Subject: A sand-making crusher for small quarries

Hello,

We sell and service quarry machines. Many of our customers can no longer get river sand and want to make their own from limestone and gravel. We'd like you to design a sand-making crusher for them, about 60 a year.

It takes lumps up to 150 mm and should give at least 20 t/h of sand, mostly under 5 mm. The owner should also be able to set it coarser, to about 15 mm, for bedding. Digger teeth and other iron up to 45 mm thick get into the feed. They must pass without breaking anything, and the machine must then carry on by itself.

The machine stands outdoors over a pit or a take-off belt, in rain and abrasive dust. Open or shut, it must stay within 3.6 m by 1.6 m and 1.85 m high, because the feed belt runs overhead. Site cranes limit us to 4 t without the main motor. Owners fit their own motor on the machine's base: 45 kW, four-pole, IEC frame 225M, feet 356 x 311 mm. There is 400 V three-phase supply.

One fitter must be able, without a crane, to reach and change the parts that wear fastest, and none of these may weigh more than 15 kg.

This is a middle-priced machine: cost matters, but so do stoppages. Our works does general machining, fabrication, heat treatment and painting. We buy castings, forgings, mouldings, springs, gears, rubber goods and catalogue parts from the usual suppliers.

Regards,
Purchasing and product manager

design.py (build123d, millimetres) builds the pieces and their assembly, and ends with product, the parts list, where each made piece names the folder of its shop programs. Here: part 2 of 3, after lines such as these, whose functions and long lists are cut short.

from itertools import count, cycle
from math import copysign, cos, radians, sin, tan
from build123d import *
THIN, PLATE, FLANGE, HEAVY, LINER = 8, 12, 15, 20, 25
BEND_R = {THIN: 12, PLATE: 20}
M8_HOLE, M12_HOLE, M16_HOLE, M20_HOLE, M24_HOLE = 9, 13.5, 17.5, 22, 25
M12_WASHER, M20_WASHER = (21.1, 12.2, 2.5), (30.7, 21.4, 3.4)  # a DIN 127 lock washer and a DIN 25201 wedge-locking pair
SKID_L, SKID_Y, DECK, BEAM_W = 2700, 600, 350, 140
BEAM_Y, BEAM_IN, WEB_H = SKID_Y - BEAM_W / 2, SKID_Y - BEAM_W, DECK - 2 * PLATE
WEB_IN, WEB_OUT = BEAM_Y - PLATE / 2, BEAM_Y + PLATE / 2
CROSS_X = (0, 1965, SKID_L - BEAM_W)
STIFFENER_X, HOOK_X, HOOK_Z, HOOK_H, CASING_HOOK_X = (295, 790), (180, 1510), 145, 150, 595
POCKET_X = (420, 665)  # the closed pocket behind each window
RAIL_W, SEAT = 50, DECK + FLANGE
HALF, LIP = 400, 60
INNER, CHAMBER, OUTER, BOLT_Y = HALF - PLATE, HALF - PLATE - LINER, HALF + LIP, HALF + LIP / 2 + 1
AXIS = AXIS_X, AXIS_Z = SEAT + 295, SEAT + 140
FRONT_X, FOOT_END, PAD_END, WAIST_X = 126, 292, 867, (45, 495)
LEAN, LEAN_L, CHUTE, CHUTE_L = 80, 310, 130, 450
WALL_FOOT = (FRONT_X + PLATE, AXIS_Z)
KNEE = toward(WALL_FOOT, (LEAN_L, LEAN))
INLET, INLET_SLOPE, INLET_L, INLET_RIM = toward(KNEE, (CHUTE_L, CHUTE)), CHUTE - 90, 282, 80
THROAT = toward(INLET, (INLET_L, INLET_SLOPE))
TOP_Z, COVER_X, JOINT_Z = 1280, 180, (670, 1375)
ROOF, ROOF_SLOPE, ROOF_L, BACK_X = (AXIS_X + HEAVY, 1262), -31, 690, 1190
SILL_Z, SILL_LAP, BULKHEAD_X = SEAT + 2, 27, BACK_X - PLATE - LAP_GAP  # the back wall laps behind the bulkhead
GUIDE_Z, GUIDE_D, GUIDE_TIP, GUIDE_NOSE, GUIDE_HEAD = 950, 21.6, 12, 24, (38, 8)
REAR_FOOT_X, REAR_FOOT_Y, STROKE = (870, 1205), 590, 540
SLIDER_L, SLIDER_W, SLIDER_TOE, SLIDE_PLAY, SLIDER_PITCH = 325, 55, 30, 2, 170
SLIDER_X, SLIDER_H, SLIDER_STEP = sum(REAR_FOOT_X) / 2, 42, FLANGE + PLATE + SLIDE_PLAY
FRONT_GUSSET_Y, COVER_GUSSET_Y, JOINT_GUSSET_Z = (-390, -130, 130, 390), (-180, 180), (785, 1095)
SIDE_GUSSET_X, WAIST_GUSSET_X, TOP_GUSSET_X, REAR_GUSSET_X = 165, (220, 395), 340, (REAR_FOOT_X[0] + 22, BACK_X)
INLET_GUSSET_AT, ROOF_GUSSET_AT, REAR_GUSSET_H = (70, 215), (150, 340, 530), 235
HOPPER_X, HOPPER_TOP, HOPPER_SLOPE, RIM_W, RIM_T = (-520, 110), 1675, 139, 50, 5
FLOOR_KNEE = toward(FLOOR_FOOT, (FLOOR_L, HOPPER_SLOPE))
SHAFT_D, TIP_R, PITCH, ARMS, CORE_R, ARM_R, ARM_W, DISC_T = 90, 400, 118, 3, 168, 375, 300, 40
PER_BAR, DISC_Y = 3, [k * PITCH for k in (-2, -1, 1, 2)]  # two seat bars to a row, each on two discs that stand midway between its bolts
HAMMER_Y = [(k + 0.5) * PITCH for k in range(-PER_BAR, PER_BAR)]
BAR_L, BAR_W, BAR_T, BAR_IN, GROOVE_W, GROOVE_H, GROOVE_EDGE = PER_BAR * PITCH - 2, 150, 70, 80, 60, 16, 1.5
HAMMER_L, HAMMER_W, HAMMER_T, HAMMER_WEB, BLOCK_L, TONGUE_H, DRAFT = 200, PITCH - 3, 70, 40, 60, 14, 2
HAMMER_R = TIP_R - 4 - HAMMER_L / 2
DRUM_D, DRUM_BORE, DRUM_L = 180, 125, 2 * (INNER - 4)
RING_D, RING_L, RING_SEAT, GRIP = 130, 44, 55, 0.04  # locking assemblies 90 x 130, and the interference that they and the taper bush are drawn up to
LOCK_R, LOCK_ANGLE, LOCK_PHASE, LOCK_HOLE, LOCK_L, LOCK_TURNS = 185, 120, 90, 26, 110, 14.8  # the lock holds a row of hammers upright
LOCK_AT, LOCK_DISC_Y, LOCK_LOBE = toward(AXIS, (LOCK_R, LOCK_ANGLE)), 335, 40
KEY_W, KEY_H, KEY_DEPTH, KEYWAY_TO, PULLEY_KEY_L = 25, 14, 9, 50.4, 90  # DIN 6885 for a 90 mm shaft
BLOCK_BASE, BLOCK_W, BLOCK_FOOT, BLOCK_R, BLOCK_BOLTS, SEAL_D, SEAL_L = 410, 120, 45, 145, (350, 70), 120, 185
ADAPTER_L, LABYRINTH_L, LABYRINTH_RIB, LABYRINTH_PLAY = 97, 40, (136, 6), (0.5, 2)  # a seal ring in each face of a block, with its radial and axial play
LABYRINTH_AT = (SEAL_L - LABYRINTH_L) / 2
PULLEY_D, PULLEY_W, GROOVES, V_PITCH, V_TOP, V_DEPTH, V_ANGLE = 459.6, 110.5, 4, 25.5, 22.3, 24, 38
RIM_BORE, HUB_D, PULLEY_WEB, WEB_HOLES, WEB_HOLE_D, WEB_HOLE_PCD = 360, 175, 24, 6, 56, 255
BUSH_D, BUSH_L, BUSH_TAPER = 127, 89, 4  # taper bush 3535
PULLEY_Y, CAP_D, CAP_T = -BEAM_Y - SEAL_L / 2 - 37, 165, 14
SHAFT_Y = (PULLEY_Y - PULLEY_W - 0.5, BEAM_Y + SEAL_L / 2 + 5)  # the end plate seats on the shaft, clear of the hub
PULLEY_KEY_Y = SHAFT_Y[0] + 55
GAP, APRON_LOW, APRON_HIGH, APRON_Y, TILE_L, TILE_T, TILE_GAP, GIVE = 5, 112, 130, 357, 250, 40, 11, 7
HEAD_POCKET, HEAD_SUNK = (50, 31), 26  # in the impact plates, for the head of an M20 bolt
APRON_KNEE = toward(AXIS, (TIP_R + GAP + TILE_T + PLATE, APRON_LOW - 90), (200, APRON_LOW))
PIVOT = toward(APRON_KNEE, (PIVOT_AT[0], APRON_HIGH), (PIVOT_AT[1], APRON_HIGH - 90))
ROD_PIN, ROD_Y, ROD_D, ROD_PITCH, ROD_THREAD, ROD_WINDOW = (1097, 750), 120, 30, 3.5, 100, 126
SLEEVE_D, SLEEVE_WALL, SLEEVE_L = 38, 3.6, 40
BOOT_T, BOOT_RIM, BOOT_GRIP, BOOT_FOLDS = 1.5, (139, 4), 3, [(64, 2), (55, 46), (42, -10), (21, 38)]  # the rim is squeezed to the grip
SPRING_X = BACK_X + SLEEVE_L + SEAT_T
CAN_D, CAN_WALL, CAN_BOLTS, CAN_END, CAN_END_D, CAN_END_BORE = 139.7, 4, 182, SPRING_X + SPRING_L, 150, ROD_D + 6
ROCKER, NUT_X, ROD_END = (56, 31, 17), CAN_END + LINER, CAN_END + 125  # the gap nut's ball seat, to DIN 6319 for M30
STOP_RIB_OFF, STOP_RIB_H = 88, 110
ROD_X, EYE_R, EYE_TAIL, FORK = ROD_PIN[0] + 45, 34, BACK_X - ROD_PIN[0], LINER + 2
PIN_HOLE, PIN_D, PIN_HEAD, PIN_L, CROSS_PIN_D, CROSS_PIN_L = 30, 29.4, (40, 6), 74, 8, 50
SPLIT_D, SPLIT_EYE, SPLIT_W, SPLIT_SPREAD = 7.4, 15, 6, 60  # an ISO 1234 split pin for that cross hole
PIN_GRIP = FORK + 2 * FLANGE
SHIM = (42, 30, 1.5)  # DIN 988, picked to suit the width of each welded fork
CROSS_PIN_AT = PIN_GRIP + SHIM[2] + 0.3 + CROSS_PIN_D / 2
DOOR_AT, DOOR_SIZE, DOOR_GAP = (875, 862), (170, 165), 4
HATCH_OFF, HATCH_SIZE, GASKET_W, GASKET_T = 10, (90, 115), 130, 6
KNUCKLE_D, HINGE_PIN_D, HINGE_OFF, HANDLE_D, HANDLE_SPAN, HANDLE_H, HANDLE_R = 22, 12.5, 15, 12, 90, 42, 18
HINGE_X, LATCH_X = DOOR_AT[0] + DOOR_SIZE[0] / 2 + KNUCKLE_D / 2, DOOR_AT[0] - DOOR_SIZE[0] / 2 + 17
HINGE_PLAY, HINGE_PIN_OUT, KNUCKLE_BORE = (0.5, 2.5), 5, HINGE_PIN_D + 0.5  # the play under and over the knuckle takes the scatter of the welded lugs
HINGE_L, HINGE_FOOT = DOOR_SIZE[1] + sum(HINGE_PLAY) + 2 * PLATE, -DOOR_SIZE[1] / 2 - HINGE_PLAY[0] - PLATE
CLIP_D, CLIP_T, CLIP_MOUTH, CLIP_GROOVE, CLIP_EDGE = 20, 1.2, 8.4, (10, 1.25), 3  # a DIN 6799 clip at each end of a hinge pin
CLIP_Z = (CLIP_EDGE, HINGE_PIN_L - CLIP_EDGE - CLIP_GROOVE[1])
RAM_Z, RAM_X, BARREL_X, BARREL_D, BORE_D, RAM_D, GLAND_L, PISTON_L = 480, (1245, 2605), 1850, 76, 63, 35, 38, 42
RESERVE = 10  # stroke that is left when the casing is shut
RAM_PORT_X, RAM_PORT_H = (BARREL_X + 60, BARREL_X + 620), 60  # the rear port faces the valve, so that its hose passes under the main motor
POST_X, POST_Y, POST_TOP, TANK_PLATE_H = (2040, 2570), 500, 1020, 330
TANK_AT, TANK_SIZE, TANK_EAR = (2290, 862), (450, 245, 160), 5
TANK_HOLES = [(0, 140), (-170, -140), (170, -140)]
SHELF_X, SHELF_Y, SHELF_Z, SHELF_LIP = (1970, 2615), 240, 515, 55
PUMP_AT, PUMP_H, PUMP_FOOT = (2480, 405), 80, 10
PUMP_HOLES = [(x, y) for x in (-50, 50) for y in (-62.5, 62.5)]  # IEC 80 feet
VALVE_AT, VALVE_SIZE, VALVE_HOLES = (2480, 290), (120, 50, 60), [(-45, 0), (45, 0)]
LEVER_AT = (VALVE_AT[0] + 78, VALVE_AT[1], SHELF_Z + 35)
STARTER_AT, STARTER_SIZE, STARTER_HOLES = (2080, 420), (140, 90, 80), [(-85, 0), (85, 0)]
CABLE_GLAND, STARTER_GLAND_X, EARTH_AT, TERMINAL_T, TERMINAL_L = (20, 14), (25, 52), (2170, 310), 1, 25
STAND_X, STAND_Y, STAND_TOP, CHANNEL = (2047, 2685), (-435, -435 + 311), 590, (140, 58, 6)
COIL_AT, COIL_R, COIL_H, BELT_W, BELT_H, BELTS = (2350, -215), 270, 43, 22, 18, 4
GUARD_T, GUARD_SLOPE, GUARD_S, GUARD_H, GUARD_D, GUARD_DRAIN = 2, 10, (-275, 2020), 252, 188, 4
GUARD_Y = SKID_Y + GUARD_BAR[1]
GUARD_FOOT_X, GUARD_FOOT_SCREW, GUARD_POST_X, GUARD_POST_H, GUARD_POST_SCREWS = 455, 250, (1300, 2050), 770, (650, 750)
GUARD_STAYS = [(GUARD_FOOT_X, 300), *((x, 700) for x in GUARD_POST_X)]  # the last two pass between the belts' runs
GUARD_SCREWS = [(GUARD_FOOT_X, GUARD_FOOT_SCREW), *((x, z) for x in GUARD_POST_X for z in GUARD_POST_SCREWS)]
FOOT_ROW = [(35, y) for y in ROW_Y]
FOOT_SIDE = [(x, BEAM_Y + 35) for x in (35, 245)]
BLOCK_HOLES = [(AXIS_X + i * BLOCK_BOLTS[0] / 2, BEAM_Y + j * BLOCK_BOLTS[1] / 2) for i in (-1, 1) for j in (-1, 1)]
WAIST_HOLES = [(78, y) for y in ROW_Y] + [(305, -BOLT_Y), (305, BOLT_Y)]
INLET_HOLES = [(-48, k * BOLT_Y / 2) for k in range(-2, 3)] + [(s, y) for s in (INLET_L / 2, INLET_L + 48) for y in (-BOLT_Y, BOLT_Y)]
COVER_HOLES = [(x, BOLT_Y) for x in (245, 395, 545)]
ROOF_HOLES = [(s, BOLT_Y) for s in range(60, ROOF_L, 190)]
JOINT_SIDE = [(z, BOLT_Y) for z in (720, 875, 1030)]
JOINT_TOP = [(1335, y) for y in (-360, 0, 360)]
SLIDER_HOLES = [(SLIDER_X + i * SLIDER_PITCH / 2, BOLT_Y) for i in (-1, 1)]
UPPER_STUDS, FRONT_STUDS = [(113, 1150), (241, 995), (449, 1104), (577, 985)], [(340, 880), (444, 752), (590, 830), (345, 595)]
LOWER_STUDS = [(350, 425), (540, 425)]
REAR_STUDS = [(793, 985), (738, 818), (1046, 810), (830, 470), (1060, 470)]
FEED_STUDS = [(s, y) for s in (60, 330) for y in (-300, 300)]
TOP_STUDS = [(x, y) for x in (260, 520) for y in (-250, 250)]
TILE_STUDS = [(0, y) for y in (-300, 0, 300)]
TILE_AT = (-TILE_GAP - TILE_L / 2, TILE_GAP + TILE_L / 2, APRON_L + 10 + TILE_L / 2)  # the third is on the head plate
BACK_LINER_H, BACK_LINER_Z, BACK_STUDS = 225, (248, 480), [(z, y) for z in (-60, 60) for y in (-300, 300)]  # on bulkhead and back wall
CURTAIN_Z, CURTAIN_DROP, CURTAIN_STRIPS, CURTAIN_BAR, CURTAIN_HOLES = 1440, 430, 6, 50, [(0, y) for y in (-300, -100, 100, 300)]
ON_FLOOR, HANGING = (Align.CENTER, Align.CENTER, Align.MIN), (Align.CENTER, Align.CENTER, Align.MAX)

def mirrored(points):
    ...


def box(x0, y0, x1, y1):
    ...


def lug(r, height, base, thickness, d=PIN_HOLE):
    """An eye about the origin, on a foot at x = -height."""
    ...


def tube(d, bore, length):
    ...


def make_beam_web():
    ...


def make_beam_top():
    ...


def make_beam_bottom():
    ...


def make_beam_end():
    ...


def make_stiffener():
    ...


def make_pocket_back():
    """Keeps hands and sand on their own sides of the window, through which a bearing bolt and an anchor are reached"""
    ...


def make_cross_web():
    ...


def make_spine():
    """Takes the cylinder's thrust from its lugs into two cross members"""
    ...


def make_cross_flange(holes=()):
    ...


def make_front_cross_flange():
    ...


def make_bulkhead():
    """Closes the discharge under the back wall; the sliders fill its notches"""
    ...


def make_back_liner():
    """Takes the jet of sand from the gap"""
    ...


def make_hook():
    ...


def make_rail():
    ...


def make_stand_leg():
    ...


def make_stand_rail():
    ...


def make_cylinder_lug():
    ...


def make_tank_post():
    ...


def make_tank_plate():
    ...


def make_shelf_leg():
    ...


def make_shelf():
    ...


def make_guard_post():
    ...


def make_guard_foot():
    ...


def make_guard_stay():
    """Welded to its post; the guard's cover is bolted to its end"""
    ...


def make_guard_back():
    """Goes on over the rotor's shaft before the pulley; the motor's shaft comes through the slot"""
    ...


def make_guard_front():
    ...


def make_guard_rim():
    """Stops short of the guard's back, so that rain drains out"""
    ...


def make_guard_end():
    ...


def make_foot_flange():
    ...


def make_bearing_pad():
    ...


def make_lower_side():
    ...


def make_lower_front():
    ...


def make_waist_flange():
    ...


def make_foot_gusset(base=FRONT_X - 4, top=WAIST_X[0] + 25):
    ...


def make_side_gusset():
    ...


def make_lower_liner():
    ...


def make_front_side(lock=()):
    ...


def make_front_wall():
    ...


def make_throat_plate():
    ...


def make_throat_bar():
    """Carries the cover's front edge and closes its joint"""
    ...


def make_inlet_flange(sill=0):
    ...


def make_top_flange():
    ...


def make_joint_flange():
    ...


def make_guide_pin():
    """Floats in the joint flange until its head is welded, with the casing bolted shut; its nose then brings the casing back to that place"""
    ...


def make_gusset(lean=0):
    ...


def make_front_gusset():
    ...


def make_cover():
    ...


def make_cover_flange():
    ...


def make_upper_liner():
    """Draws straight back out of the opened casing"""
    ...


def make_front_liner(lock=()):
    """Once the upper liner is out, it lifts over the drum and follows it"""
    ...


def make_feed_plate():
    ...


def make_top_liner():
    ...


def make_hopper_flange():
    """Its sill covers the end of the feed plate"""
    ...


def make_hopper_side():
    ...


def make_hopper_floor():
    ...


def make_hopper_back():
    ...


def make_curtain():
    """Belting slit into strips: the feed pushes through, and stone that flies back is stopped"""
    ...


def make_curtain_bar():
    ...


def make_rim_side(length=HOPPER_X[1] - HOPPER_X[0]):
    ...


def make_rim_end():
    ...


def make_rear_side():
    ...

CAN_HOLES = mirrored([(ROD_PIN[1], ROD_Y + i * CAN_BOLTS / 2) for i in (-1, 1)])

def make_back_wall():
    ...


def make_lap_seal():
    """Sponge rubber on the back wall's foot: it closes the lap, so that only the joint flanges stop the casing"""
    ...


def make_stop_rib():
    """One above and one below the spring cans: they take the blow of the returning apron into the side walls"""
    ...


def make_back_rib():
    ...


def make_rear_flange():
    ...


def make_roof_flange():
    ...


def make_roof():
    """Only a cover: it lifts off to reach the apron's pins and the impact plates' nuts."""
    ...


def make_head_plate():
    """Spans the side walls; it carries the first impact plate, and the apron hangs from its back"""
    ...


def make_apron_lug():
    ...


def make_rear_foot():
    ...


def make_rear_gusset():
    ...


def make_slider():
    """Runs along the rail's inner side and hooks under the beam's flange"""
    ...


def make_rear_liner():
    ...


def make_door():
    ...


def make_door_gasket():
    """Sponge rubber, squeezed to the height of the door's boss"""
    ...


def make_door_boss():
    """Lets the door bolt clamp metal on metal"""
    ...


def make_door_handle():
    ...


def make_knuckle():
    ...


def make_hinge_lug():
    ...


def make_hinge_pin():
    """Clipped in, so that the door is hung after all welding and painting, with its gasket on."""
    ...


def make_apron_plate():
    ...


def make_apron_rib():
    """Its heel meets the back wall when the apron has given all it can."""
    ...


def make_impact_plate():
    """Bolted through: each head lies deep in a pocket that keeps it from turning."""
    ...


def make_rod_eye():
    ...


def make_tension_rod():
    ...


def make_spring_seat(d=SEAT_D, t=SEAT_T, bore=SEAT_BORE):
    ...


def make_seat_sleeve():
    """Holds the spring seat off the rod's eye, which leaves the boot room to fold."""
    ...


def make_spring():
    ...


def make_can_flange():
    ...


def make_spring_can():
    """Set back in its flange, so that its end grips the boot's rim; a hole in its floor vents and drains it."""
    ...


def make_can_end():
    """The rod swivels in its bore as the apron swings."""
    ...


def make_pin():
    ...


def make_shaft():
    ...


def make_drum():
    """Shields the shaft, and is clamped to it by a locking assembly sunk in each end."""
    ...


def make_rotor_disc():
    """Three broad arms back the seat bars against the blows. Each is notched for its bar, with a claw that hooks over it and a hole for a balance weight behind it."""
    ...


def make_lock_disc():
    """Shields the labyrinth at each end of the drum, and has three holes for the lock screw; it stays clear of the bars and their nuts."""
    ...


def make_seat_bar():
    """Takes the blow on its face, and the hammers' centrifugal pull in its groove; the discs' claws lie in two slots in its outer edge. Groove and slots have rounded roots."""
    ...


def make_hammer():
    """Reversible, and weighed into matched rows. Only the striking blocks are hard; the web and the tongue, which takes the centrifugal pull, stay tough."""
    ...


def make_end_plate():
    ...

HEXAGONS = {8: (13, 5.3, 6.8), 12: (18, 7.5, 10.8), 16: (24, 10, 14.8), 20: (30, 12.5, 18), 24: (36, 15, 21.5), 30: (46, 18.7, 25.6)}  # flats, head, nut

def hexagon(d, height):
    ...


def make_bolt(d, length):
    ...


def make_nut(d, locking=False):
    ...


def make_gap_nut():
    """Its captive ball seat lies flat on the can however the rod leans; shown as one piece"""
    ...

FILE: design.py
def make_split_pin():
    """Drops into the cross hole by hand; its legs are then spread with pliers. Eye and legs are drawn flat"""
    shank = PIN_D + SPLIT_W
    leg = CROSS_PIN_L - shank
    with BuildPart() as piece:
        Cylinder(SPLIT_D / 2, shank)
        with BuildSketch(Plane.XZ):
            with Locations((0, (PIN_D + SPLIT_EYE) / 2)):
                Circle(SPLIT_EYE / 2)
                Circle((SPLIT_EYE - SPLIT_D) / 2, mode=Mode.SUBTRACT)
            with Locations(*[Location((0, -shank / 2), -90 + i * SPLIT_SPREAD) for i in (-1, 1)]):
                Rectangle(leg, SPLIT_D / 2, align=(Align.MIN, Align.CENTER))
        extrude(amount=SPLIT_W / 2, both=True)
    return piece.part


def make_hinge_clip():
    with BuildPart() as piece:
        add(tube(CLIP_D, CLIP_GROOVE[0], CLIP_T))
        Box(CLIP_D, CLIP_MOUTH, CLIP_T, align=(Align.MIN, Align.CENTER, Align.MIN), mode=Mode.SUBTRACT)
    return piece.part


def make_boot():
    """Coated cloth that shuts the spring can off from the crusher. Its rubber hub grips the sleeve between eye and seat, and its folds follow the rod"""
    with BuildPart() as piece:
        with BuildSketch(Plane.XZ):
            with BuildLine():
                FilletPolyline(BOOT_FOLDS, radius=3)
            trace(line_width=BOOT_T)
            Polygon(box(ROD_WINDOW / 2 - 1, 0, BOOT_RIM[0] / 2, BOOT_RIM[1]), align=None)
            Polygon(box(SLEEVE_D / 2, 0, SLEEVE_D / 2 + 2 * BOOT_T, SLEEVE_L), align=None)
        revolve(axis=Axis.Z)
    return piece.part


def make_locking_assembly():
    """Its screws draw two taper rings together, which grip shaft and drum; shown as one ring"""
    with BuildPart() as piece:
        add(tube(RING_D + GRIP, SHAFT_D - GRIP, RING_L))
        with Locations((0, 0, RING_L)), PolarLocations((RING_D + SHAFT_D) / 4, 9):
            Cylinder(8, 10, align=ON_FLOOR)
    return piece.part


def bush_cone(length):
    return Cone(BUSH_D / 2 - length * tan(radians(BUSH_TAPER)), BUSH_D / 2, length, align=HANGING, mode=Mode.PRIVATE).moved(Pos(0, 0, PULLEY_W / 2))


def make_taper_bush():
    """Slit, and drawn into the hub by three screws under the end plate"""
    with BuildPart() as piece:
        add(bush_cone(BUSH_L))
        with BuildSketch():
            Circle((SHAFT_D - GRIP) / 2)
            Rectangle(KEYWAY_TO, KEY_W, align=(Align.MIN, Align.CENTER))
            Rectangle(BUSH_D, 3, align=(Align.MAX, Align.CENTER))
        extrude(amount=PULLEY_W, both=True, mode=Mode.SUBTRACT)
    return piece.part


def make_pulley():
    """A stock cast pulley, bored for its taper bush."""
    face, web = PULLEY_W / 2, PULLEY_WEB / 2
    with BuildPart() as piece:
        with BuildSketch(Plane.XZ) as section:
            Rectangle(PULLEY_D / 2, PULLEY_W, align=(Align.MIN, Align.CENTER))
            for i in (-1, 1):
                Polygon([(HUB_D / 2 + 2, i * web), (RIM_BORE / 2 - 2, i * web), (RIM_BORE / 2, i * face), (HUB_D / 2, i * face)][::i], align=None, mode=Mode.SUBTRACT)
            fillet([v for v in section.vertices() if abs(abs(v.Y) - web) < 0.01], 10)
            with Locations((PULLEY_D / 2 - V_DEPTH / 2, 0)), GridLocations(0, V_PITCH, 1, GROOVES):
                Trapezoid(V_TOP, V_DEPTH, 90 - V_ANGLE / 2, rotation=90, mode=Mode.SUBTRACT)
        revolve(axis=Axis.Z)
        with PolarLocations(WEB_HOLE_PCD / 2, WEB_HOLES, 30):
            Hole(WEB_HOLE_D / 2)
        add(bush_cone(PULLEY_W), mode=Mode.SUBTRACT)
    return piece.part


def make_pulley_key():
    with BuildPart() as piece:
        with BuildSketch(Plane.YZ):
            SlotOverall(PULLEY_KEY_L, KEY_W, rotation=90)
        extrude(amount=KEY_H)
    return piece.part

def make_plummer_block():
    height = AXIS_Z - SEAT
    with BuildPart() as piece:
        with BuildSketch():
            with Locations((0, BLOCK_FOOT / 2 - height)):
                Rectangle(BLOCK_BASE, BLOCK_FOOT)
            Rectangle(2 * BLOCK_R, height, align=(Align.CENTER, Align.MAX))
            Rectangle(2 * BLOCK_R, 88, align=(Align.CENTER, Align.MIN))
            with Locations((0, 5)):
                Circle(height)
        extrude(amount=BLOCK_W / 2, both=True)
        Cylinder(95, SEAL_L - 10)
        with Locations(*[Location((x - AXIS_X, BLOCK_FOOT - height, y - BEAM_Y), (-90, 0, 0)) for x, y in BLOCK_HOLES]):
            Hole(M16_HOLE / 2)
        with Locations(*[Location((x, 88, z), (-90, 0, 0)) for x, z in mirrored([(-BLOCK_R + 17, 35), (BLOCK_R - 17, 35)])]):
            add(hexagon(16, 10))
        with Locations(Location((0, height, 0), (-90, 0, 0))):
            Cylinder(5, 20, align=ON_FLOOR)
        Hole(SEAL_D / 2 + 0.1)
        Cylinder(80, 73.4, mode=Mode.SUBTRACT)
        with Locations((0, 0, -LABYRINTH_AT), (0, 0, LABYRINTH_AT)):
            Cylinder(LABYRINTH_RIB[0] / 2 + LABYRINTH_PLAY[0], LABYRINTH_RIB[1] + 2 * LABYRINTH_PLAY[1], mode=Mode.SUBTRACT)
    return piece.part


def make_bearing_sleeve():
    """What turns in a plummer block: adapter sleeve and inner ring."""
    with BuildPart() as piece:
        Cylinder(SEAL_D / 2, ADAPTER_L)
        Cylinder(79.9, 73)
        Hole(SHAFT_D / 2)
    return piece.part


def make_labyrinth_seal():
    """Turns with the shaft, which a rubber cord in its bore grips; its rib runs in the block's seal groove, packed with grease from the nipple"""
    with BuildPart() as piece:
        Cylinder(SEAL_D / 2 - LABYRINTH_PLAY[0], LABYRINTH_L)
        Cylinder(LABYRINTH_RIB[0] / 2, LABYRINTH_RIB[1])
        Hole((SHAFT_D - GRIP) / 2)  # ring and squeezed cord are drawn as one
    return piece.part


def make_barrel():
    length = RAM_X[1] - BARREL_X
    with BuildPart() as piece:
        Cylinder(BARREL_D / 2, length - 100, align=ON_FLOOR)
        Cylinder(BARREL_D / 2 + 5, GLAND_L + 8, align=ON_FLOOR)
        with Locations(Location((0, LINER / 2, length), (90, 0, 90))):
            add(lug(EYE_R, 100, 2 * EYE_R, LINER, M24_HOLE))
        with Locations(*[Location((0, 0, x - BARREL_X), turn) for x, turn in zip(RAM_PORT_X, ((0, -90, 0), (-90, 0, 0)))]):
            Cylinder(12, RAM_PORT_H, align=ON_FLOOR)
        Cylinder(RAM_D / 2 + 0.05, GLAND_L, align=ON_FLOOR, mode=Mode.SUBTRACT)
        with Locations((0, 0, GLAND_L)):
            Cylinder(BORE_D / 2, PISTON_L + STROKE + RESERVE, align=ON_FLOOR, mode=Mode.SUBTRACT)
    return piece.part


def make_piston_rod():
    piston = BARREL_X + GLAND_L + RESERVE - RAM_X[0]
    with BuildPart() as piece:
        with Locations(Location((-LINER / 2, 0, 0), (0, 90, 0))):
            add(lug(EYE_R, 45, 2 * EYE_R, LINER, M24_HOLE))
        with Locations((0, 0, 45)):
            Cylinder(RAM_D / 2, piston - 45, align=ON_FLOOR)
        with Locations((0, 0, piston)):
            Cylinder(BORE_D / 2 - 0.05, PISTON_L, align=ON_FLOOR)
    return piece.part


def make_oil_tank():
    w, h, depth = TANK_SIZE
    with BuildPart() as piece:
        Box(w, h, depth, align=ON_FLOOR)
        fillet(piece.edges(), 28)
        with BuildSketch(Plane.XY.offset(depth)):
            with GridLocations(0, 36, 1, 5):
                SlotOverall(w - 130, 14)
        extrude(amount=-3, mode=Mode.SUBTRACT)
        with BuildSketch():
            with Locations(*[(x, y * 0.8) for x, y in TANK_HOLES]):
                RectangleRounded(50, 86, 10)
            with Locations(*TANK_HOLES):
                Circle(M8_HOLE / 2, mode=Mode.SUBTRACT)
        extrude(amount=TANK_EAR)
        with Locations(Location((w / 2 - 70, h / 2 - 20, depth - 55), (-90, 30, 0)) * Pos(0, 0, 115)):
            Cylinder(25, 115, align=HANGING)
            Cylinder(36, 18, align=ON_FLOOR)
    return piece.part

def make_pump_unit():
    """Foot-mounted motor with its bell housing and gear pump, which points to -x."""
    with BuildPart() as piece:
        with BuildSketch(Plane.XY.offset(PUMP_H)):
            Polygon((-270, 0), (-270, 28), (-255, 28), (-255, 46), (-175, 46), (-175, 58), (-120, 76), (-100, 76), (-100, 66), (-80, 66), (-80, 52),
                    (80, 52), (80, 70), (125, 70), (135, 55), (135, 0), align=None)
        revolve(axis=Axis((0, 0, PUMP_H), (1, 0, 0)))
        Box(130, 150, PUMP_FOOT, align=ON_FLOOR)
        Box(70, 70, PUMP_H + 90, align=ON_FLOOR)
        with Locations(Location((0, 35, PUMP_H + 72), (-90, 0, 0))):
            Cylinder(CABLE_GLAND[0] / 2, CABLE_GLAND[1], align=ON_FLOOR)
        with Locations(*PUMP_HOLES):
            Cylinder(5, PUMP_FOOT, align=ON_FLOOR, mode=Mode.SUBTRACT)
    return piece.part


def make_valve():
    with BuildPart() as piece:
        Box(*VALVE_SIZE, align=ON_FLOOR)
        with Locations(*VALVE_HOLES):
            Hole(M8_HOLE / 2)
        with Locations((LEVER_AT[0] - VALVE_AT[0], 0, LEVER_AT[2] - SHELF_Z)):
            with GridLocations(0, 20.4, 1, 2):
                Box(40, 8, 24)
            Cylinder(4, 28, rotation=(90, 0, 0))
    return piece.part


def make_valve_lever():
    with BuildPart() as piece:
        Cylinder(10, 12, rotation=(90, 0, 0))
        Cylinder(5, 150, align=ON_FLOOR)
        with Locations((0, 0, 150)):
            Sphere(15)
        Cylinder(4.05, 12, rotation=(90, 0, 0), mode=Mode.SUBTRACT)
    return piece.part


def make_starter():
    """The pump motor's switch, with its start and stop buttons and two cable glands."""
    with BuildPart() as piece:
        Box(*STARTER_SIZE, align=ON_FLOOR)
        fillet(piece.edges().filter_by(Axis.Z), 8)
        Box(STARTER_SIZE[0] + 56, 30, PUMP_FOOT, align=ON_FLOOR)
        with Locations(*STARTER_HOLES):
            Hole(M8_HOLE / 2)
        with Locations((0, 0, STARTER_SIZE[2])), GridLocations(44, 0, 2, 1):
            Cylinder(11, 8, align=ON_FLOOR)
        with Locations(*[Location((x, STARTER_SIZE[1] / 2, 30), (-90, 0, 0)) for x in STARTER_GLAND_X]):
            Cylinder(CABLE_GLAND[0] / 2, CABLE_GLAND[1], align=ON_FLOOR)
    return piece.part


def make_earth_terminal():
    with BuildPart() as piece:
        with BuildSketch():
            Circle(7.5)
            Rectangle(TERMINAL_L, 5, align=(Align.MAX, Align.CENTER))
            Circle(4.2, mode=Mode.SUBTRACT)
        extrude(amount=TERMINAL_T)
        with Locations(Location((-TERMINAL_L, 0, 3.5), (0, 90, 0))):
            Cylinder(3, 10, align=ON_FLOOR)
    return piece.part


def make_v_belt():
    """One endless SPC belt folded into three loops, as it is delivered; the loops are rings"""
    with BuildPart() as piece:
        for r, x, z, tilt in ((COIL_R, 0, BELT_W / 2, 0), (COIL_R - 50, 34, 42, 7), (COIL_R, 3, COIL_H - BELT_W / 2, 0)):
            place = Location((x, 0, z), (0, tilt, 0))
            with BuildSketch(Plane(place * Plane.XZ.location)):
                Polygon([(r - deep, i * wide) for i in (1, -1) for deep, wide in ((0, BELT_W / 2), (6, BELT_W / 2), (BELT_H, 7))[::i]], align=None)
            revolve(axis=place.z_axis)
    return piece.part


# ---------- Places ----------

OVER = Rot(180, 0, 0)


def across(point, angle=0):
    """A plate across the machine: its x runs at that angle in side view, its y is the machine's."""
    return Location((point[0], 0, point[1]), (0, -angle, 0))


def level(z):
    return Pos(0, 0, z)


def facing(x, z=0):
    """An upright plate across the machine, its rear face at x; its own x points up."""
    return across((x, z), 90)


def side(y):
    """A plate drawn in side view, its far face at y."""
    return Location((0, y, 0), (90, 0, 0))


def sides(y, t):
    return [side(-y), side(y + t)]


def pair(place, t, y=0):
    """The near and the far copy of a plate that is drawn for the far side."""
    return [place * Pos(0, -y, t) * OVER, place * Pos(0, y, 0)]


def along(origin, x_dir, z_dir):
    return Plane(origin, x_dir, z_dir).location


def on_shaft(y):
    return side(y) * Pos(*AXIS)


def both_ends(y):
    """On the shaft, pointing outward from y on either side."""
    return [on_shaft(-y), on_shaft(y) * OVER]


def on_rods(x):
    return [Location((x, y, ROD_PIN[1]), (0, 90, 0)) for y in (-ROD_Y, ROD_Y)]


def spots(place, holes):
    return [place * Pos(x, y) for x, y in holes]


def studs(holes):
    return spots(side(-HALF), holes) + [p * OVER for p in spots(side(HALF), holes)]


def nuts(sets):
    return [head * Pos(0, 0, -grip) * OVER for heads, grip in sets.values() for head in heads]


def heads(sets):
    return [head for places, _ in sets.values() for head in places]


if __name__ == "__main__":
    inlet, roof, chute = across(INLET, INLET_SLOPE), across(ROOF, ROOF_SLOPE), across(KNEE, CHUTE)
    tiles = [across(APRON_KNEE, APRON_HIGH if s > 0 else APRON_LOW) * Pos(s, 0, PLATE) for s in TILE_AT]
    hammers = [on_shaft(y) * Rot(0, 0, 360 / ARMS * k) * Location((HAMMER_R, 0, 0), (-90, 0, 0)) for y in HAMMER_Y for k in range(ARMS)]
    bars = [on_shaft(i * PER_BAR * PITCH / 2) * Rot(0, 0, 360 / ARMS * k) * along((HAMMER_R, 0, 0), (0, 0, -1), (0, -1, 0)) for k in range(ARMS) for i in (-1, 1)]
    lock, curtain = side(HALF) * Pos(*LOCK_AT) * OVER, facing(HOPPER_X[1] - THIN, CURTAIN_Z)
    back_liners = [facing(x - PLATE, z) for x, z in zip((BULKHEAD_X, BACK_X), BACK_LINER_Z)]
    doors = [side(-HALF - DOOR_GAP) * Pos(*DOOR_AT), side(HALF + DOOR_GAP) * Pos(*DOOR_AT) * OVER]
    hinges = [Pos(HINGE_X, i * (HALF + HINGE_OFF), DOOR_AT[1]) * Rot(0, 0, 90 * i) for i in (-1, 1)]
    fork_y = [i * ROD_Y + y for i in (-1, 1) for y in (-FORK / 2, FORK / 2 + FLANGE)]
    pins = [across(p) * Location((0, i * (ROD_Y + PIN_GRIP / 2), 0), (90 * i, 0, 0)) for p in (PIVOT, ROD_PIN) for i in (-1, 1)]
    cross_pins = [Pos((p * level(CROSS_PIN_AT)).position) for p in pins]
    wall_gussets = [*[facing(x, AXIS_Z + FLANGE) for x in WAIST_GUSSET_X], *[across((AXIS_X - HEAVY, z), 180) for z in JOINT_GUSSET_Z],
                    *[inlet * across((s, 0), -90) for s in INLET_GUSSET_AT], across((TOP_GUSSET_X, TOP_Z - FLANGE), -90)]
    tank, pump, valve = side(POST_Y - THIN) * Pos(*TANK_AT), Pos(*PUMP_AT, SHELF_Z), Pos(*VALVE_AT, SHELF_Z)
    starter, earth = Pos(*STARTER_AT, SHELF_Z), Pos(*EARTH_AT, SHELF_Z)
    latches = [p * Pos(LATCH_X - DOOR_AT[0], 0, FLANGE) for p in doors]
    can_screws, shaft_end = [p * OVER for p in spots(facing(BACK_X + PLATE), CAN_HOLES)], on_shaft(SHAFT_Y[0] - CAP_T)
    guard = on_shaft(-GUARD_Y - GUARD_T) * Rot(0, 0, GUARD_SLOPE)
    guard_screws = spots(side(-GUARD_Y - GUARD_T), GUARD_SCREWS) + spots(side(-GUARD_Y - GUARD_D - 2 * GUARD_T), GUARD_STAYS)

    # Bolted joints: where the heads sit, and the grip
    flange_bolts = {"foot": (spots(level(SEAT), FOOT_ROW + mirrored(FOOT_SIDE)), FLANGE + PLATE),
                    "waist": (spots(level(AXIS_Z + FLANGE), WAIST_HOLES), 2 * FLANGE),
                    "inlet": (spots(inlet * level(2 * PLATE), INLET_HOLES), 2 * PLATE),
                    "cover": (spots(level(TOP_Z + PLATE), mirrored(COVER_HOLES)), FLANGE + PLATE),
                    "roof": (spots(roof * level(PLATE), mirrored(ROOF_HOLES)), FLANGE + PLATE),
                    "curtain": (spots(curtain * level(PLATE + THIN), CURTAIN_HOLES), PLATE + 2 * THIN)}
    block_bolts = {"block": ([p * OVER for p in spots(level(DECK - PLATE), mirrored(BLOCK_HOLES))], PLATE + FLANGE + BLOCK_FOOT)}
    joint_bolts = {"joint": (spots(facing(AXIS_X - HEAVY), mirrored(JOINT_SIDE) + JOINT_TOP), 2 * HEAVY)}
    hammer_bolts = {"hammer": ([p * OVER * level(HAMMER_WEB) for p in hammers], HAMMER_WEB + BAR_T)}
    tile_floor = TILE_T - HEAD_SUNK
    plate_bolts = {key: ([p for tile in carried for p in spots(tile * level(tile_floor), TILE_STUDS)], tile_floor + wall)
                   for key, carried, wall in (("apron", tiles[:2], PLATE), ("head", tiles[2:], LINER))}
    clevis_bolts = {"clevis": ([Pos(RAM_X[0], 0, RAM_Z + PIN_GRIP / 2), side(PIN_GRIP / 2) * Pos(RAM_X[1], RAM_Z) * OVER], PIN_GRIP)}  # pins: their lock nuts are only run up snug
    unit_bolts = {"tank": (spots(tank * level(TANK_EAR), TANK_HOLES), TANK_EAR + THIN),
                  "pump": ([p * OVER for p in spots(pump * level(-THIN), PUMP_HOLES)], PUMP_FOOT + THIN),
                  "starter": (spots(starter * level(PUMP_FOOT), STARTER_HOLES), PUMP_FOOT + THIN)}
    valve_bolts = {"valve": (spots(valve * level(VALVE_SIZE[2]), VALVE_HOLES), VALVE_SIZE[2] + THIN)}
    earth_bolts = {"earth": ([earth * level(-THIN) * OVER], THIN + TERMINAL_T)}

    # Bolts in tapped holes: where their lock washers lie
    def behind(place, holes, wall=PLATE):
        return [p * OVER for p in spots(place * level(-wall), holes)]

    liner_bolts = {"lower": studs(LOWER_STUDS), "front": studs(UPPER_STUDS + FRONT_STUDS), "rear": studs(REAR_STUDS),
                   "feed": spots(chute * level(PLATE), FEED_STUDS), "top": spots(level(TOP_Z + PLATE), TOP_STUDS),
                   "bulkhead": behind(back_liners[0], BACK_STUDS), "back": behind(back_liners[1], BACK_STUDS)}
    slider_bolts = {"slider": spots(level(SEAT + FLANGE), mirrored(SLIDER_HOLES))}

    def on_washers(sets):
        return [p * level(M20_WASHER[2]) for places in sets.values() for p in places]

    def at(places, piece):
        return [place * piece for place in places]

    assembly = Compound(children=[
        *at(pair(level(0), PLATE), make_beam_bottom()),  # Beam bottom
        *at(sides(WEB_IN, PLATE), make_beam_web()),  # Beam web
        *at(pair(level(DECK - PLATE), PLATE), make_beam_top()),  # Beam top
        *at(pair(facing(PLATE, PLATE), PLATE) + pair(facing(SKID_L, PLATE), PLATE), make_beam_end()),  # Beam end
        *at([p for x in STIFFENER_X for p in pair(facing(x, PLATE), PLATE)], make_stiffener()),  # Stiffener
        *at([p * Pos(SKID_L + WEB_OUT, PLATE) * Rot(0, 0, 90) for p in sides(FORK / 2, PLATE)], make_stiffener()),  # Stiffener
        *at([p for x in (POCKET_X[0] + PLATE, POCKET_X[1]) for p in pair(facing(x, PLATE), PLATE, BEAM_IN - WEB_OUT)], make_stiffener()),  # Stiffener
        *at(sides(BEAM_IN - PLATE, PLATE), make_pocket_back()),  # Pocket back
        *at(sides(FORK / 2, PLATE), make_spine()),  # Spine
        *at([facing(x + (BEAM_W + PLATE) / 2, PLATE) for x in CROSS_X], make_cross_web()),  # Cross web
        *at([Pos(x, 0, 0) for x in CROSS_X] + [Pos(x, 0, DECK - PLATE) for x in CROSS_X[1:]], make_cross_flange()),  # Cross flange
        level(DECK - PLATE) * make_front_cross_flange(),  # Front cross flange-1
        facing(BULKHEAD_X) * make_bulkhead(),  # Bulkhead-1
        *at(back_liners, make_back_liner()),  # Back liner
        *at([p for x in HOOK_X for p in pair(facing(x, HOOK_Z), FLANGE, WEB_OUT)] + pair(facing(CASING_HOOK_X, TOP_Z - FLANGE - HOOK_H), FLANGE, HALF), make_hook()),  # Hook
        *at([along((REAR_FOOT_X[0], i * (BEAM_IN + RAIL_W / 2), DECK + FLANGE / 2), (0, 1, 0), (1, 0, 0)) for i in (-1, 1)], make_rail()),  # Rail
        *at([Pos(x, y, DECK) * Rot(0, 0, turn) for y in STAND_Y for x, turn in zip(STAND_X, (-90, 90))], make_stand_leg()),  # Stand leg
        *at([along((STAND_X[0], y, STAND_TOP), (0, -1, 0), (1, 0, 0)) for y in STAND_Y], make_stand_rail()),  # Stand rail
        *at([side(y) * Pos(RAM_X[1], RAM_Z) * Rot(0, 0, 90) for y in (-FORK / 2, FORK / 2 + FLANGE)], make_cylinder_lug()),  # Cylinder lug

        *at([Pos(x, POST_Y, DECK) * Rot(0, 0, turn) for x, turn in zip(POST_X, (0, 90))], make_tank_post()),  # Tank post
        side(POST_Y) * make_tank_plate(),  # Tank plate-1
        *at([Pos(x, SHELF_Y + BEND_R[THIN] + THIN, DECK) * Rot(0, 0, turn) for x, turn in zip(SHELF_X, (0, 90))], make_shelf_leg()),  # Shelf leg
        along((sum(SHELF_X) / 2, SHELF_Y, SHELF_Z), (0, -1, 0), (0, 0, -1)) * make_shelf(),  # Shelf-1
        *at([side(-SKID_Y) * Pos(x, 0) for x in GUARD_POST_X], make_guard_post()),  # Guard post
        side(-SKID_Y) * Pos(GUARD_FOOT_X, 0) * make_guard_foot(),  # Guard foot-1
        *at(spots(side(-GUARD_Y), GUARD_STAYS), make_guard_stay()),  # Guard stay

        level(DECK) * make_foot_flange(),  # Foot flange-1
        *at(pair(level(DECK), FLANGE), make_bearing_pad()),  # Bearing pad
        *at(sides(INNER, PLATE), make_lower_side()),  # Lower side
        facing(FRONT_X + PLATE) * make_lower_front(),  # Lower front-1
        *at([level(AXIS_Z - FLANGE), level(AXIS_Z)], make_waist_flange()),  # Waist flange
        *at([side(y + PLATE / 2) * Pos(FRONT_X, SEAT) * Rot(0, 0, 90) for y in FRONT_GUSSET_Y], make_foot_gusset()),  # Foot gusset
        *at(pair(facing(SIDE_GUSSET_X, SEAT), PLATE, HALF), make_side_gusset()),  # Side gusset
        *at(sides(CHAMBER, LINER), make_lower_liner()),  # Lower liner

        side(-INNER) * make_front_side(),  # Near front side-1
        side(HALF) * make_front_side([LOCK_AT]),  # Far front side-1
        across(KNEE, LEAN) * make_front_wall(),  # Front wall-1
        across(THROAT, CHUTE - 180) * make_throat_plate(),  # Throat plate-1
        level(TOP_Z - FLANGE) * make_throat_bar(),  # Throat bar-1
        inlet * make_inlet_flange(),  # Inlet flange-1
        *at(pair(level(TOP_Z - FLANGE), FLANGE), make_top_flange()),  # Top flange
        *at(pair(facing(AXIS_X), HEAVY), make_joint_flange()),  # Joint flange
        *at(behind(facing(AXIS_X), mirrored([(GUIDE_Z, BOLT_Y)]), -HEAVY), make_guide_pin()),  # Guide pin
        *at([side(y + PLATE / 2) * Pos(WALL_FOOT[0] + FLANGE / tan(radians(LEAN)) - PLATE / sin(radians(LEAN)), AXIS_Z + FLANGE) * Rot(0, 0, 90) for y in FRONT_GUSSET_Y], make_front_gusset()),  # Front gusset
        *at([p for place in wall_gussets for p in pair(place, PLATE, HALF)], make_gusset()),  # Gusset
        *at([side(y + PLATE / 2) * Pos(AXIS_X - HEAVY, TOP_Z + PLATE) * Rot(0, 0, 90) for y in COVER_GUSSET_Y], make_gusset()),  # Gusset
        *at([p for s in ROOF_GUSSET_AT for p in pair(roof * across((s, -FLANGE), -90), PLATE, HALF)], make_gusset()),  # Gusset
        level(TOP_Z) * make_cover(),  # Cover-1
        facing(AXIS_X) * make_cover_flange(),  # Cover flange-1
        side(-CHAMBER) * make_front_liner(),  # Near front liner-1
        side(INNER) * make_front_liner([LOCK_AT]),  # Far front liner-1
        *at(sides(CHAMBER, LINER), make_upper_liner()),  # Upper liner
        chute * level(-LINER) * make_feed_plate(),  # Feed plate-1
        level(TOP_Z - LINER) * make_top_liner(),  # Top liner-1
        inlet * level(PLATE) * make_hopper_flange(),  # Hopper flange-1
        *at(sides(HALF - THIN, THIN), make_hopper_side()),  # Hopper side
        across(FLOOR_KNEE, -90) * make_hopper_floor(),  # Hopper floor-1
        facing(HOPPER_X[1]) * make_hopper_back(),  # Hopper back-1
        curtain * make_curtain(),  # Curtain-1

        curtain * level(PLATE) * make_curtain_bar(),  # Curtain bar-1
        *at([along((HOPPER_X[1] + RIM_W, -HALF - RIM_W, HOPPER_TOP), (0, 1, 0), (-1, 0, 0)),
             along((HOPPER_X[0] - RIM_W, HALF + RIM_W, HOPPER_TOP), (0, -1, 0), (1, 0, 0))], make_rim_side()),  # Rim side
        *at([along((HOPPER_X[0] - RIM_W, -HALF - RIM_W, HOPPER_TOP), (1, 0, 0), (0, 1, 0)),
             along((HOPPER_X[1] + RIM_W, HALF + RIM_W, HOPPER_TOP), (-1, 0, 0), (0, -1, 0))], make_rim_end()),  # Rim end

        *at(sides(INNER, PLATE), make_rear_side()),  # Rear side
        facing(BACK_X) * make_back_wall(),  # Back wall-1
        facing(BACK_X - PLATE, SILL_Z - SILL_LAP) * make_lap_seal(),  # Lap seal-1
        *at([level(RAM_Z - FORK / 2 - FLANGE), level(RAM_Z + FORK / 2)], make_back_rib()),  # Back rib
        *at([level(ROD_PIN[1] - STOP_RIB_OFF - LINER), level(ROD_PIN[1] + STOP_RIB_OFF)], make_stop_rib()),  # Stop rib
        facing(AXIS_X + HEAVY) * make_rear_flange(),  # Rear flange-1
        *at(pair(roof * level(-FLANGE), FLANGE), make_roof_flange()),  # Roof flange
        roof * make_roof(),  # Roof-1
        across(APRON_KNEE, APRON_HIGH) * level(PLATE - LINER) * make_head_plate(),  # Head plate-1
        *at([side(y - LINER / 2) * Pos(*PIVOT) * Rot(0, 0, APRON_HIGH) * OVER for y in (-ROD_Y, ROD_Y)], make_apron_lug()),  # Apron lug
        *at(pair(level(SEAT), FLANGE), make_rear_foot()),  # Rear foot
        *at([p for x in REAR_GUSSET_X for p in pair(facing(x, SEAT + FLANGE), PLATE, HALF)], make_rear_gusset()),  # Rear gusset
        *at([Pos(SLIDER_X, i * (BEAM_IN - SLIDE_PLAY), SEAT) * Rot(0, 0, 90 - 90 * i) for i in (-1, 1)], make_slider()),  # Slider
        *at(sides(CHAMBER, LINER), make_rear_liner()),  # Rear liner
        *at(doors, make_door()),  # Door
        *at([p * Pos(HATCH_OFF, 0, -GASKET_T) for p in doors], make_door_gasket()),  # Door gasket
        *at([p * level(-FLANGE - DOOR_GAP) for p in latches], make_door_boss()),  # Door boss
        *at([p * level(FLANGE) for p in doors], make_door_handle()),  # Door handle
        *at([p * level(-DOOR_SIZE[1] / 2) for p in hinges], make_knuckle()),  # Knuckle
        *at([p * level(HINGE_FOOT + z) for p in hinges for z in (0, HINGE_L - PLATE)], make_hinge_lug()),  # Hinge lug
        *at([p * level(HINGE_FOOT - HINGE_PIN_OUT) for p in hinges], make_hinge_pin()),  # Hinge pin
        *at([p * level(HINGE_FOOT - HINGE_PIN_OUT + z) * Rot(0, 0, 180) for p in hinges for z in CLIP_Z], make_hinge_clip()),  # Hinge clip
        *at([p * level(M12_WASHER[2]) for p in latches], make_bolt(12, 35)),  # Door bolt

        across(APRON_KNEE, APRON_LOW) * make_apron_plate(),  # Apron plate-1
        *at([side(y) for y in fork_y], make_apron_rib()),  # Apron rib
        *at(tiles, make_impact_plate()),  # Impact plate
        *at([side(y + LINER / 2) * Pos(*ROD_PIN) * Rot(0, 0, 180) for y in (-ROD_Y, ROD_Y)], make_rod_eye()),  # Rod eye
        *at(on_rods(ROD_X), make_tension_rod()),  # Tension rod
        *at(on_rods(BACK_X), make_seat_sleeve()),  # Seat sleeve
        *at(on_rods(BACK_X), make_boot()),  # Boot
        *at(on_rods(SPRING_X), make_spring_seat()),  # Spring seat
        *at(on_rods(SPRING_X), make_spring()),  # Spring
        *at(on_rods(BACK_X), make_can_flange()),  # Can flange
        *at(on_rods(BACK_X + BOOT_GRIP), make_spring_can()),  # Spring can
        *at([p * OVER for p in on_rods(CAN_END)], make_can_end()),  # Can end
        *at([p * level(M12_WASHER[2]) for p in can_screws], make_bolt(12, 30)),  # Can bolt
        *at(latches + can_screws + guard_screws, tube(*M12_WASHER)),  # Lock washer M12
        *at(on_rods(NUT_X + ROCKER[2]), make_gap_nut()),  # Gap nut
        *at(on_rods(NUT_X + ROCKER[2] + HEXAGONS[ROD_D][2]), make_nut(ROD_D)),  # Check nut
        *at(pins, make_pin()),  # Pin
        *at([p * level(PIN_GRIP) for p in pins], tube(*SHIM)),  # Shim
        *at(cross_pins, make_split_pin()),  # Split pin

        on_shaft(SHAFT_Y[0]) * OVER * make_shaft(),  # Shaft-1
        on_shaft(DRUM_L / 2) * make_drum(),  # Drum-1
        *at(both_ends(DRUM_L / 2 - RING_SEAT), make_locking_assembly()),  # Locking assembly
        *at([on_shaft(y + DISC_T / 2) for y in DISC_Y], make_rotor_disc()),  # Rotor disc
        *at([on_shaft(i * LOCK_DISC_Y + LINER / 2) for i in (-1, 1)], make_lock_disc()),  # Lock disc
        *at(bars, make_seat_bar()),  # Seat bar
        *at(hammers, make_hammer()),  # Hammer
        *at([on_shaft(-BEAM_Y), on_shaft(BEAM_Y)], make_plummer_block()),  # Plummer block
        *at([on_shaft(-BEAM_Y), on_shaft(BEAM_Y)], make_bearing_sleeve()),  # Bearing sleeve
        *at([on_shaft(y + i * LABYRINTH_AT) for y in (-BEAM_Y, BEAM_Y) for i in (-1, 1)], make_labyrinth_seal()),  # Labyrinth seal
        on_shaft(PULLEY_KEY_Y) * Pos(SHAFT_D / 2 - KEY_DEPTH, 0) * make_pulley_key(),  # Pulley key-1
        on_shaft(PULLEY_Y - PULLEY_W / 2) * make_pulley(),  # Pulley-1
        on_shaft(PULLEY_Y - PULLEY_W / 2) * make_taper_bush(),  # Taper bush-1
        on_shaft(SHAFT_Y[0]) * make_end_plate(),  # End plate-1
        shaft_end * level(M20_WASHER[2]) * make_bolt(20, 50),  # End bolt-1
        side(-GUARD_Y) * make_guard_back(),  # Guard back-1
        side(-GUARD_Y - GUARD_T - GUARD_D) * make_guard_front(),  # Guard front-1
        *at([guard * p for p in sides(GUARD_H, GUARD_T)], make_guard_rim()),  # Guard rim
        *at([guard * facing(s) for s in (GUARD_S[0] + GUARD_T, GUARD_S[1])], make_guard_end()),  # Guard end
        *at([p * level(M12_WASHER[2]) for p in guard_screws], make_bolt(12, 25)),  # Guard bolt
        lock * level(LOCK_L - PLATE - LINER) * make_bolt(20, LOCK_L),  # Lock screw-1
        lock * level(HEXAGONS[20][2]) * make_nut(20),  # Jam nut-1

        Location((BARREL_X, 0, RAM_Z), (0, 90, 0)) * make_barrel(),  # Cylinder barrel-1
        Location((RAM_X[0], 0, RAM_Z), (0, 90, 0)) * make_piston_rod(),  # Piston rod-1
        tank * make_oil_tank(),  # Oil tank-1
        pump * make_pump_unit(),  # Pump unit-1
        starter * make_starter(),  # Starter-1

        earth * make_earth_terminal(),  # Earth terminal-1
        valve * make_valve(),  # Valve-1
        Pos(*LEVER_AT) * make_valve_lever(),  # Valve lever-1
        *at([Pos(*COIL_AT, STAND_TOP + k * COIL_H) * Rot(0, 0, -40) for k in range(BELTS)], make_v_belt()),  # V-belt

        *at(heads(flange_bolts), make_bolt(16, 55)),  # Flange bolt
        *at(on_washers(slider_bolts), make_bolt(20, 50)),  # Slider bolt
        *at(heads(block_bolts), make_bolt(16, 100)),  # Block bolt
        *at(nuts(flange_bolts | block_bolts), make_nut(16, True)),  # Nut M16
        *at(on_washers(liner_bolts), make_bolt(20, 30)),  # Liner bolt
        *at(heads(plate_bolts), make_bolt(20, 65)),  # Plate bolt
        *at(nuts(plate_bolts), make_nut(20, True)),  # Nut M20
        *at([p * level(M20_WASHER[2]) for p in heads(joint_bolts)], make_bolt(20, 65)),  # Joint bolt
        *at(heads(joint_bolts) + [shaft_end] + sum((liner_bolts | slider_bolts).values(), []), tube(*M20_WASHER)),  # Lock washer M20
        *at(nuts(joint_bolts) + [lock], make_nut(20)),  # Weld nut
        *at(heads(hammer_bolts), make_bolt(24, 150)),  # Hammer bolt
        *at(heads(clevis_bolts), make_bolt(24, 90)),  # Clevis bolt
        *at(nuts(hammer_bolts | clevis_bolts), make_nut(24, True)),  # Lock nut
        *at(heads(unit_bolts), make_bolt(8, 30)),  # Unit bolt
        *at(heads(valve_bolts), make_bolt(8, 80)),  # Valve bolt
        *at(heads(earth_bolts), make_bolt(8, 20)),  # Earth bolt
        *at(nuts(unit_bolts | valve_bolts | earth_bolts), make_nut(8, True)),  # Nut M8
    ])

    # ---------- Joins and order of assembly; all welds are MIG ----------

    UP, DOWN, FRONT, BACK, NEAR, FAR = (0, 0, 1), (0, 0, -1), (-1, 0, 0), (1, 0, 0), (0, -1, 0), (0, 1, 0)
    OUT, IN = [NEAR, FAR], [FAR, NEAR]
    joins, tally = [], {}

    def n(name, first=1, last=None):
        return [f"{name}-{k}" for k in range(first, (last or first) + 1)]

    def two(name, first=1):
        return n(name, first, first + 1)

    def normal(place, sign=1):
        return tuple(round(sign * v, 5) for v in place.z_axis.direction)

    def put(names, way, *seats, how="weld", travel=300):
        """Steps for copies that come from one way, or from a list of ways in turn, and are joined to their seats in turn."""
        joins.extend([name, seat[k % len(seat)], how] for k, name in enumerate(names) for seat in seats)
        return [{"put": [name], "from": w, "travel": travel} for name, w in zip(names, cycle(way if isinstance(way, list) else [way]))]

    def led(names, paths):
        """Steps for copies that need several moves, from their place outward."""
        return [{"put": [name], "path": path} for name, path in zip(names, paths)]

    def take(name, many):
        return [f"{name}-{next(tally.setdefault(name, count(1)))}" for _ in many]

    fasteners = {key: (places, take(bolt, places), take(nut, places)) for sets, bolt, nut in (
        (flange_bolts, "Flange bolt", "Nut M16"), (block_bolts, "Block bolt", "Nut M16"), (hammer_bolts, "Hammer bolt", "Lock nut"), (clevis_bolts, "Clevis bolt", "Lock nut"),
        (plate_bolts, "Plate bolt", "Nut M20"), (unit_bolts, "Unit bolt", "Nut M8"), (valve_bolts, "Valve bolt", "Nut M8"), (earth_bolts, "Earth bolt", "Nut M8")) for key, (places, _) in sets.items()}

    joint_names = take("Joint bolt", heads(joint_bolts))
    *joint_washers, end_washer = take("Lock washer M20", [*joint_names, shaft_end])
    *joint_nuts, lock_nut = take("Weld nut", [*joint_names, lock])
    tapped = {key: (places, take("Lock washer M20", places) + take(bolt, places)) for sets, bolt in (
        (liner_bolts, "Liner bolt"), (slider_bolts, "Slider bolt")) for key, places in sets.items()}

    def fasten(key, length=70):
        places, bolts, their_nuts = fasteners[key]
        return put(bolts, [normal(p) for p in places], travel=length) + put(their_nuts, [normal(p, -1) for p in places], travel=40)

    def screw(key):
        places, names = tapped[key]
        return put(names, [normal(p) for p in places], travel=52)

    def pinned(first):
        """Two pins and their shims come down through the open roof, and are locked by split pins."""
        return (led(two("Pin", first) + two("Shim", first), [[(0, y, 0), (0, 0, 400)] for y in (-PIN_L - 5, PIN_L + 5, 20, -20)])
                + put(two("Split pin", first), UP))

    def group(name, *steps):
        return [{"group": name, "steps": sum(steps, [])}]

    def members(steps):
        return [name for step in steps for name in (members(step["steps"]) if "group" in step else step["put"]) if name[0] != "@"]

    webs, tops, fronts, rears, lowers = two("Beam web"), two("Beam top"), n("Near front side") + n("Far front side"), two("Rear side"), two("Lower side")
    cross_tops = n("Front cross flange") + two("Cross flange", 4)

    skid = sum([
        put(n("Beam bottom"), UP), put(n("Cross flange", 1, 3), UP, n("Beam bottom")), put(n("Beam bottom", 2), UP, *zip(n("Cross flange", 1, 3))),
        put(webs, UP, two("Beam bottom")), put(n("Cross web", 1, 3), UP, n("Cross flange", 1, 3), webs[:1], webs[1:], travel=DECK),
        put(two("Spine"), UP, *zip(two("Cross web", 2) + two("Cross flange", 2)), travel=DECK),
        put(n("Bulkhead"), UP, webs[:1], webs[1:], travel=DECK), put(tops, OUT, webs), put(cross_tops, UP, n("Cross web", 1, 3), tops[:1], tops[1:]),
        put(n("Beam end", 1, 4), [FRONT, FRONT, BACK, BACK], webs, tops), put(n("Stiffener", 1, 4), OUT, webs, tops), put(n("Hook", 1, 4), OUT, webs),
        put(n("Stiffener", 7, 10), IN, webs, tops), put(two("Pocket back"), IN, two("Stiffener", 7), two("Stiffener", 9), tops, two("Beam bottom")),
        put(two("Stiffener", 5), BACK, n("Cross web", 3), n("Cross flange", 3), cross_tops[2:]), put(two("Rail"), UP, tops),
        put(two("Cylinder lug"), UP, cross_tops[2:]), put(n("Stand leg", 1, 4), UP, cross_tops[1:]),
        put(two("Stand rail"), UP, n("Stand leg", 1, 4)[::2], n("Stand leg", 1, 4)[1::2]), put(two("Tank post"), UP, tops[1:]),
        put(two("Shelf leg"), UP, cross_tops[1:]), put(n("Shelf"), UP, n("Shelf leg"), n("Shelf leg", 2), n("Tank post"), n("Tank post", 2), travel=600),
        put(two("Guard post") + n("Guard foot"), NEAR, tops[:1], n("Beam bottom")), put(n("Guard stay", 1, 3), NEAR, n("Guard foot") + two("Guard post")),
        put(n("Tank plate"), NEAR, n("Tank post"), n("Tank post", 2)), put(n("Back liner"), UP), screw("bulkhead")], [])
    joins += [[spine, top, "weld"] for spine in two("Spine") for top in cross_tops[1:]]
    lower = group(
        "lower casing", put(n("Foot flange"), UP), put(n("Lower front"), UP, n("Foot flange")), put(lowers, UP, n("Foot flange"), n("Lower front")),
        put(two("Bearing pad"), OUT, lowers), put(n("Waist flange"), UP, n("Lower front"), lowers[:1], lowers[1:]),
        put(n("Foot gusset", 1, 4), FRONT, n("Foot flange"), n("Lower front")), put(two("Side gusset"), OUT, n("Foot flange"), lowers),
        put(two("Lower liner"), UP), screw("lower"))
    inner_discs, outer_discs = two("Rotor disc", 2), n("Rotor disc") + n("Rotor disc", 4)
    rotor_body = group(
        "rotor body", put(n("Drum"), UP), put(inner_discs + outer_discs + two("Lock disc"), OUT, n("Drum"), travel=DRUM_L),
        put(n("Seat bar", 1, len(bars)), [normal(p) for p in bars], inner_discs, outer_discs))  # pushed out against the claws; fillets on both sides, 18 mm at the bar's inner edge and 10 mm beside the nuts
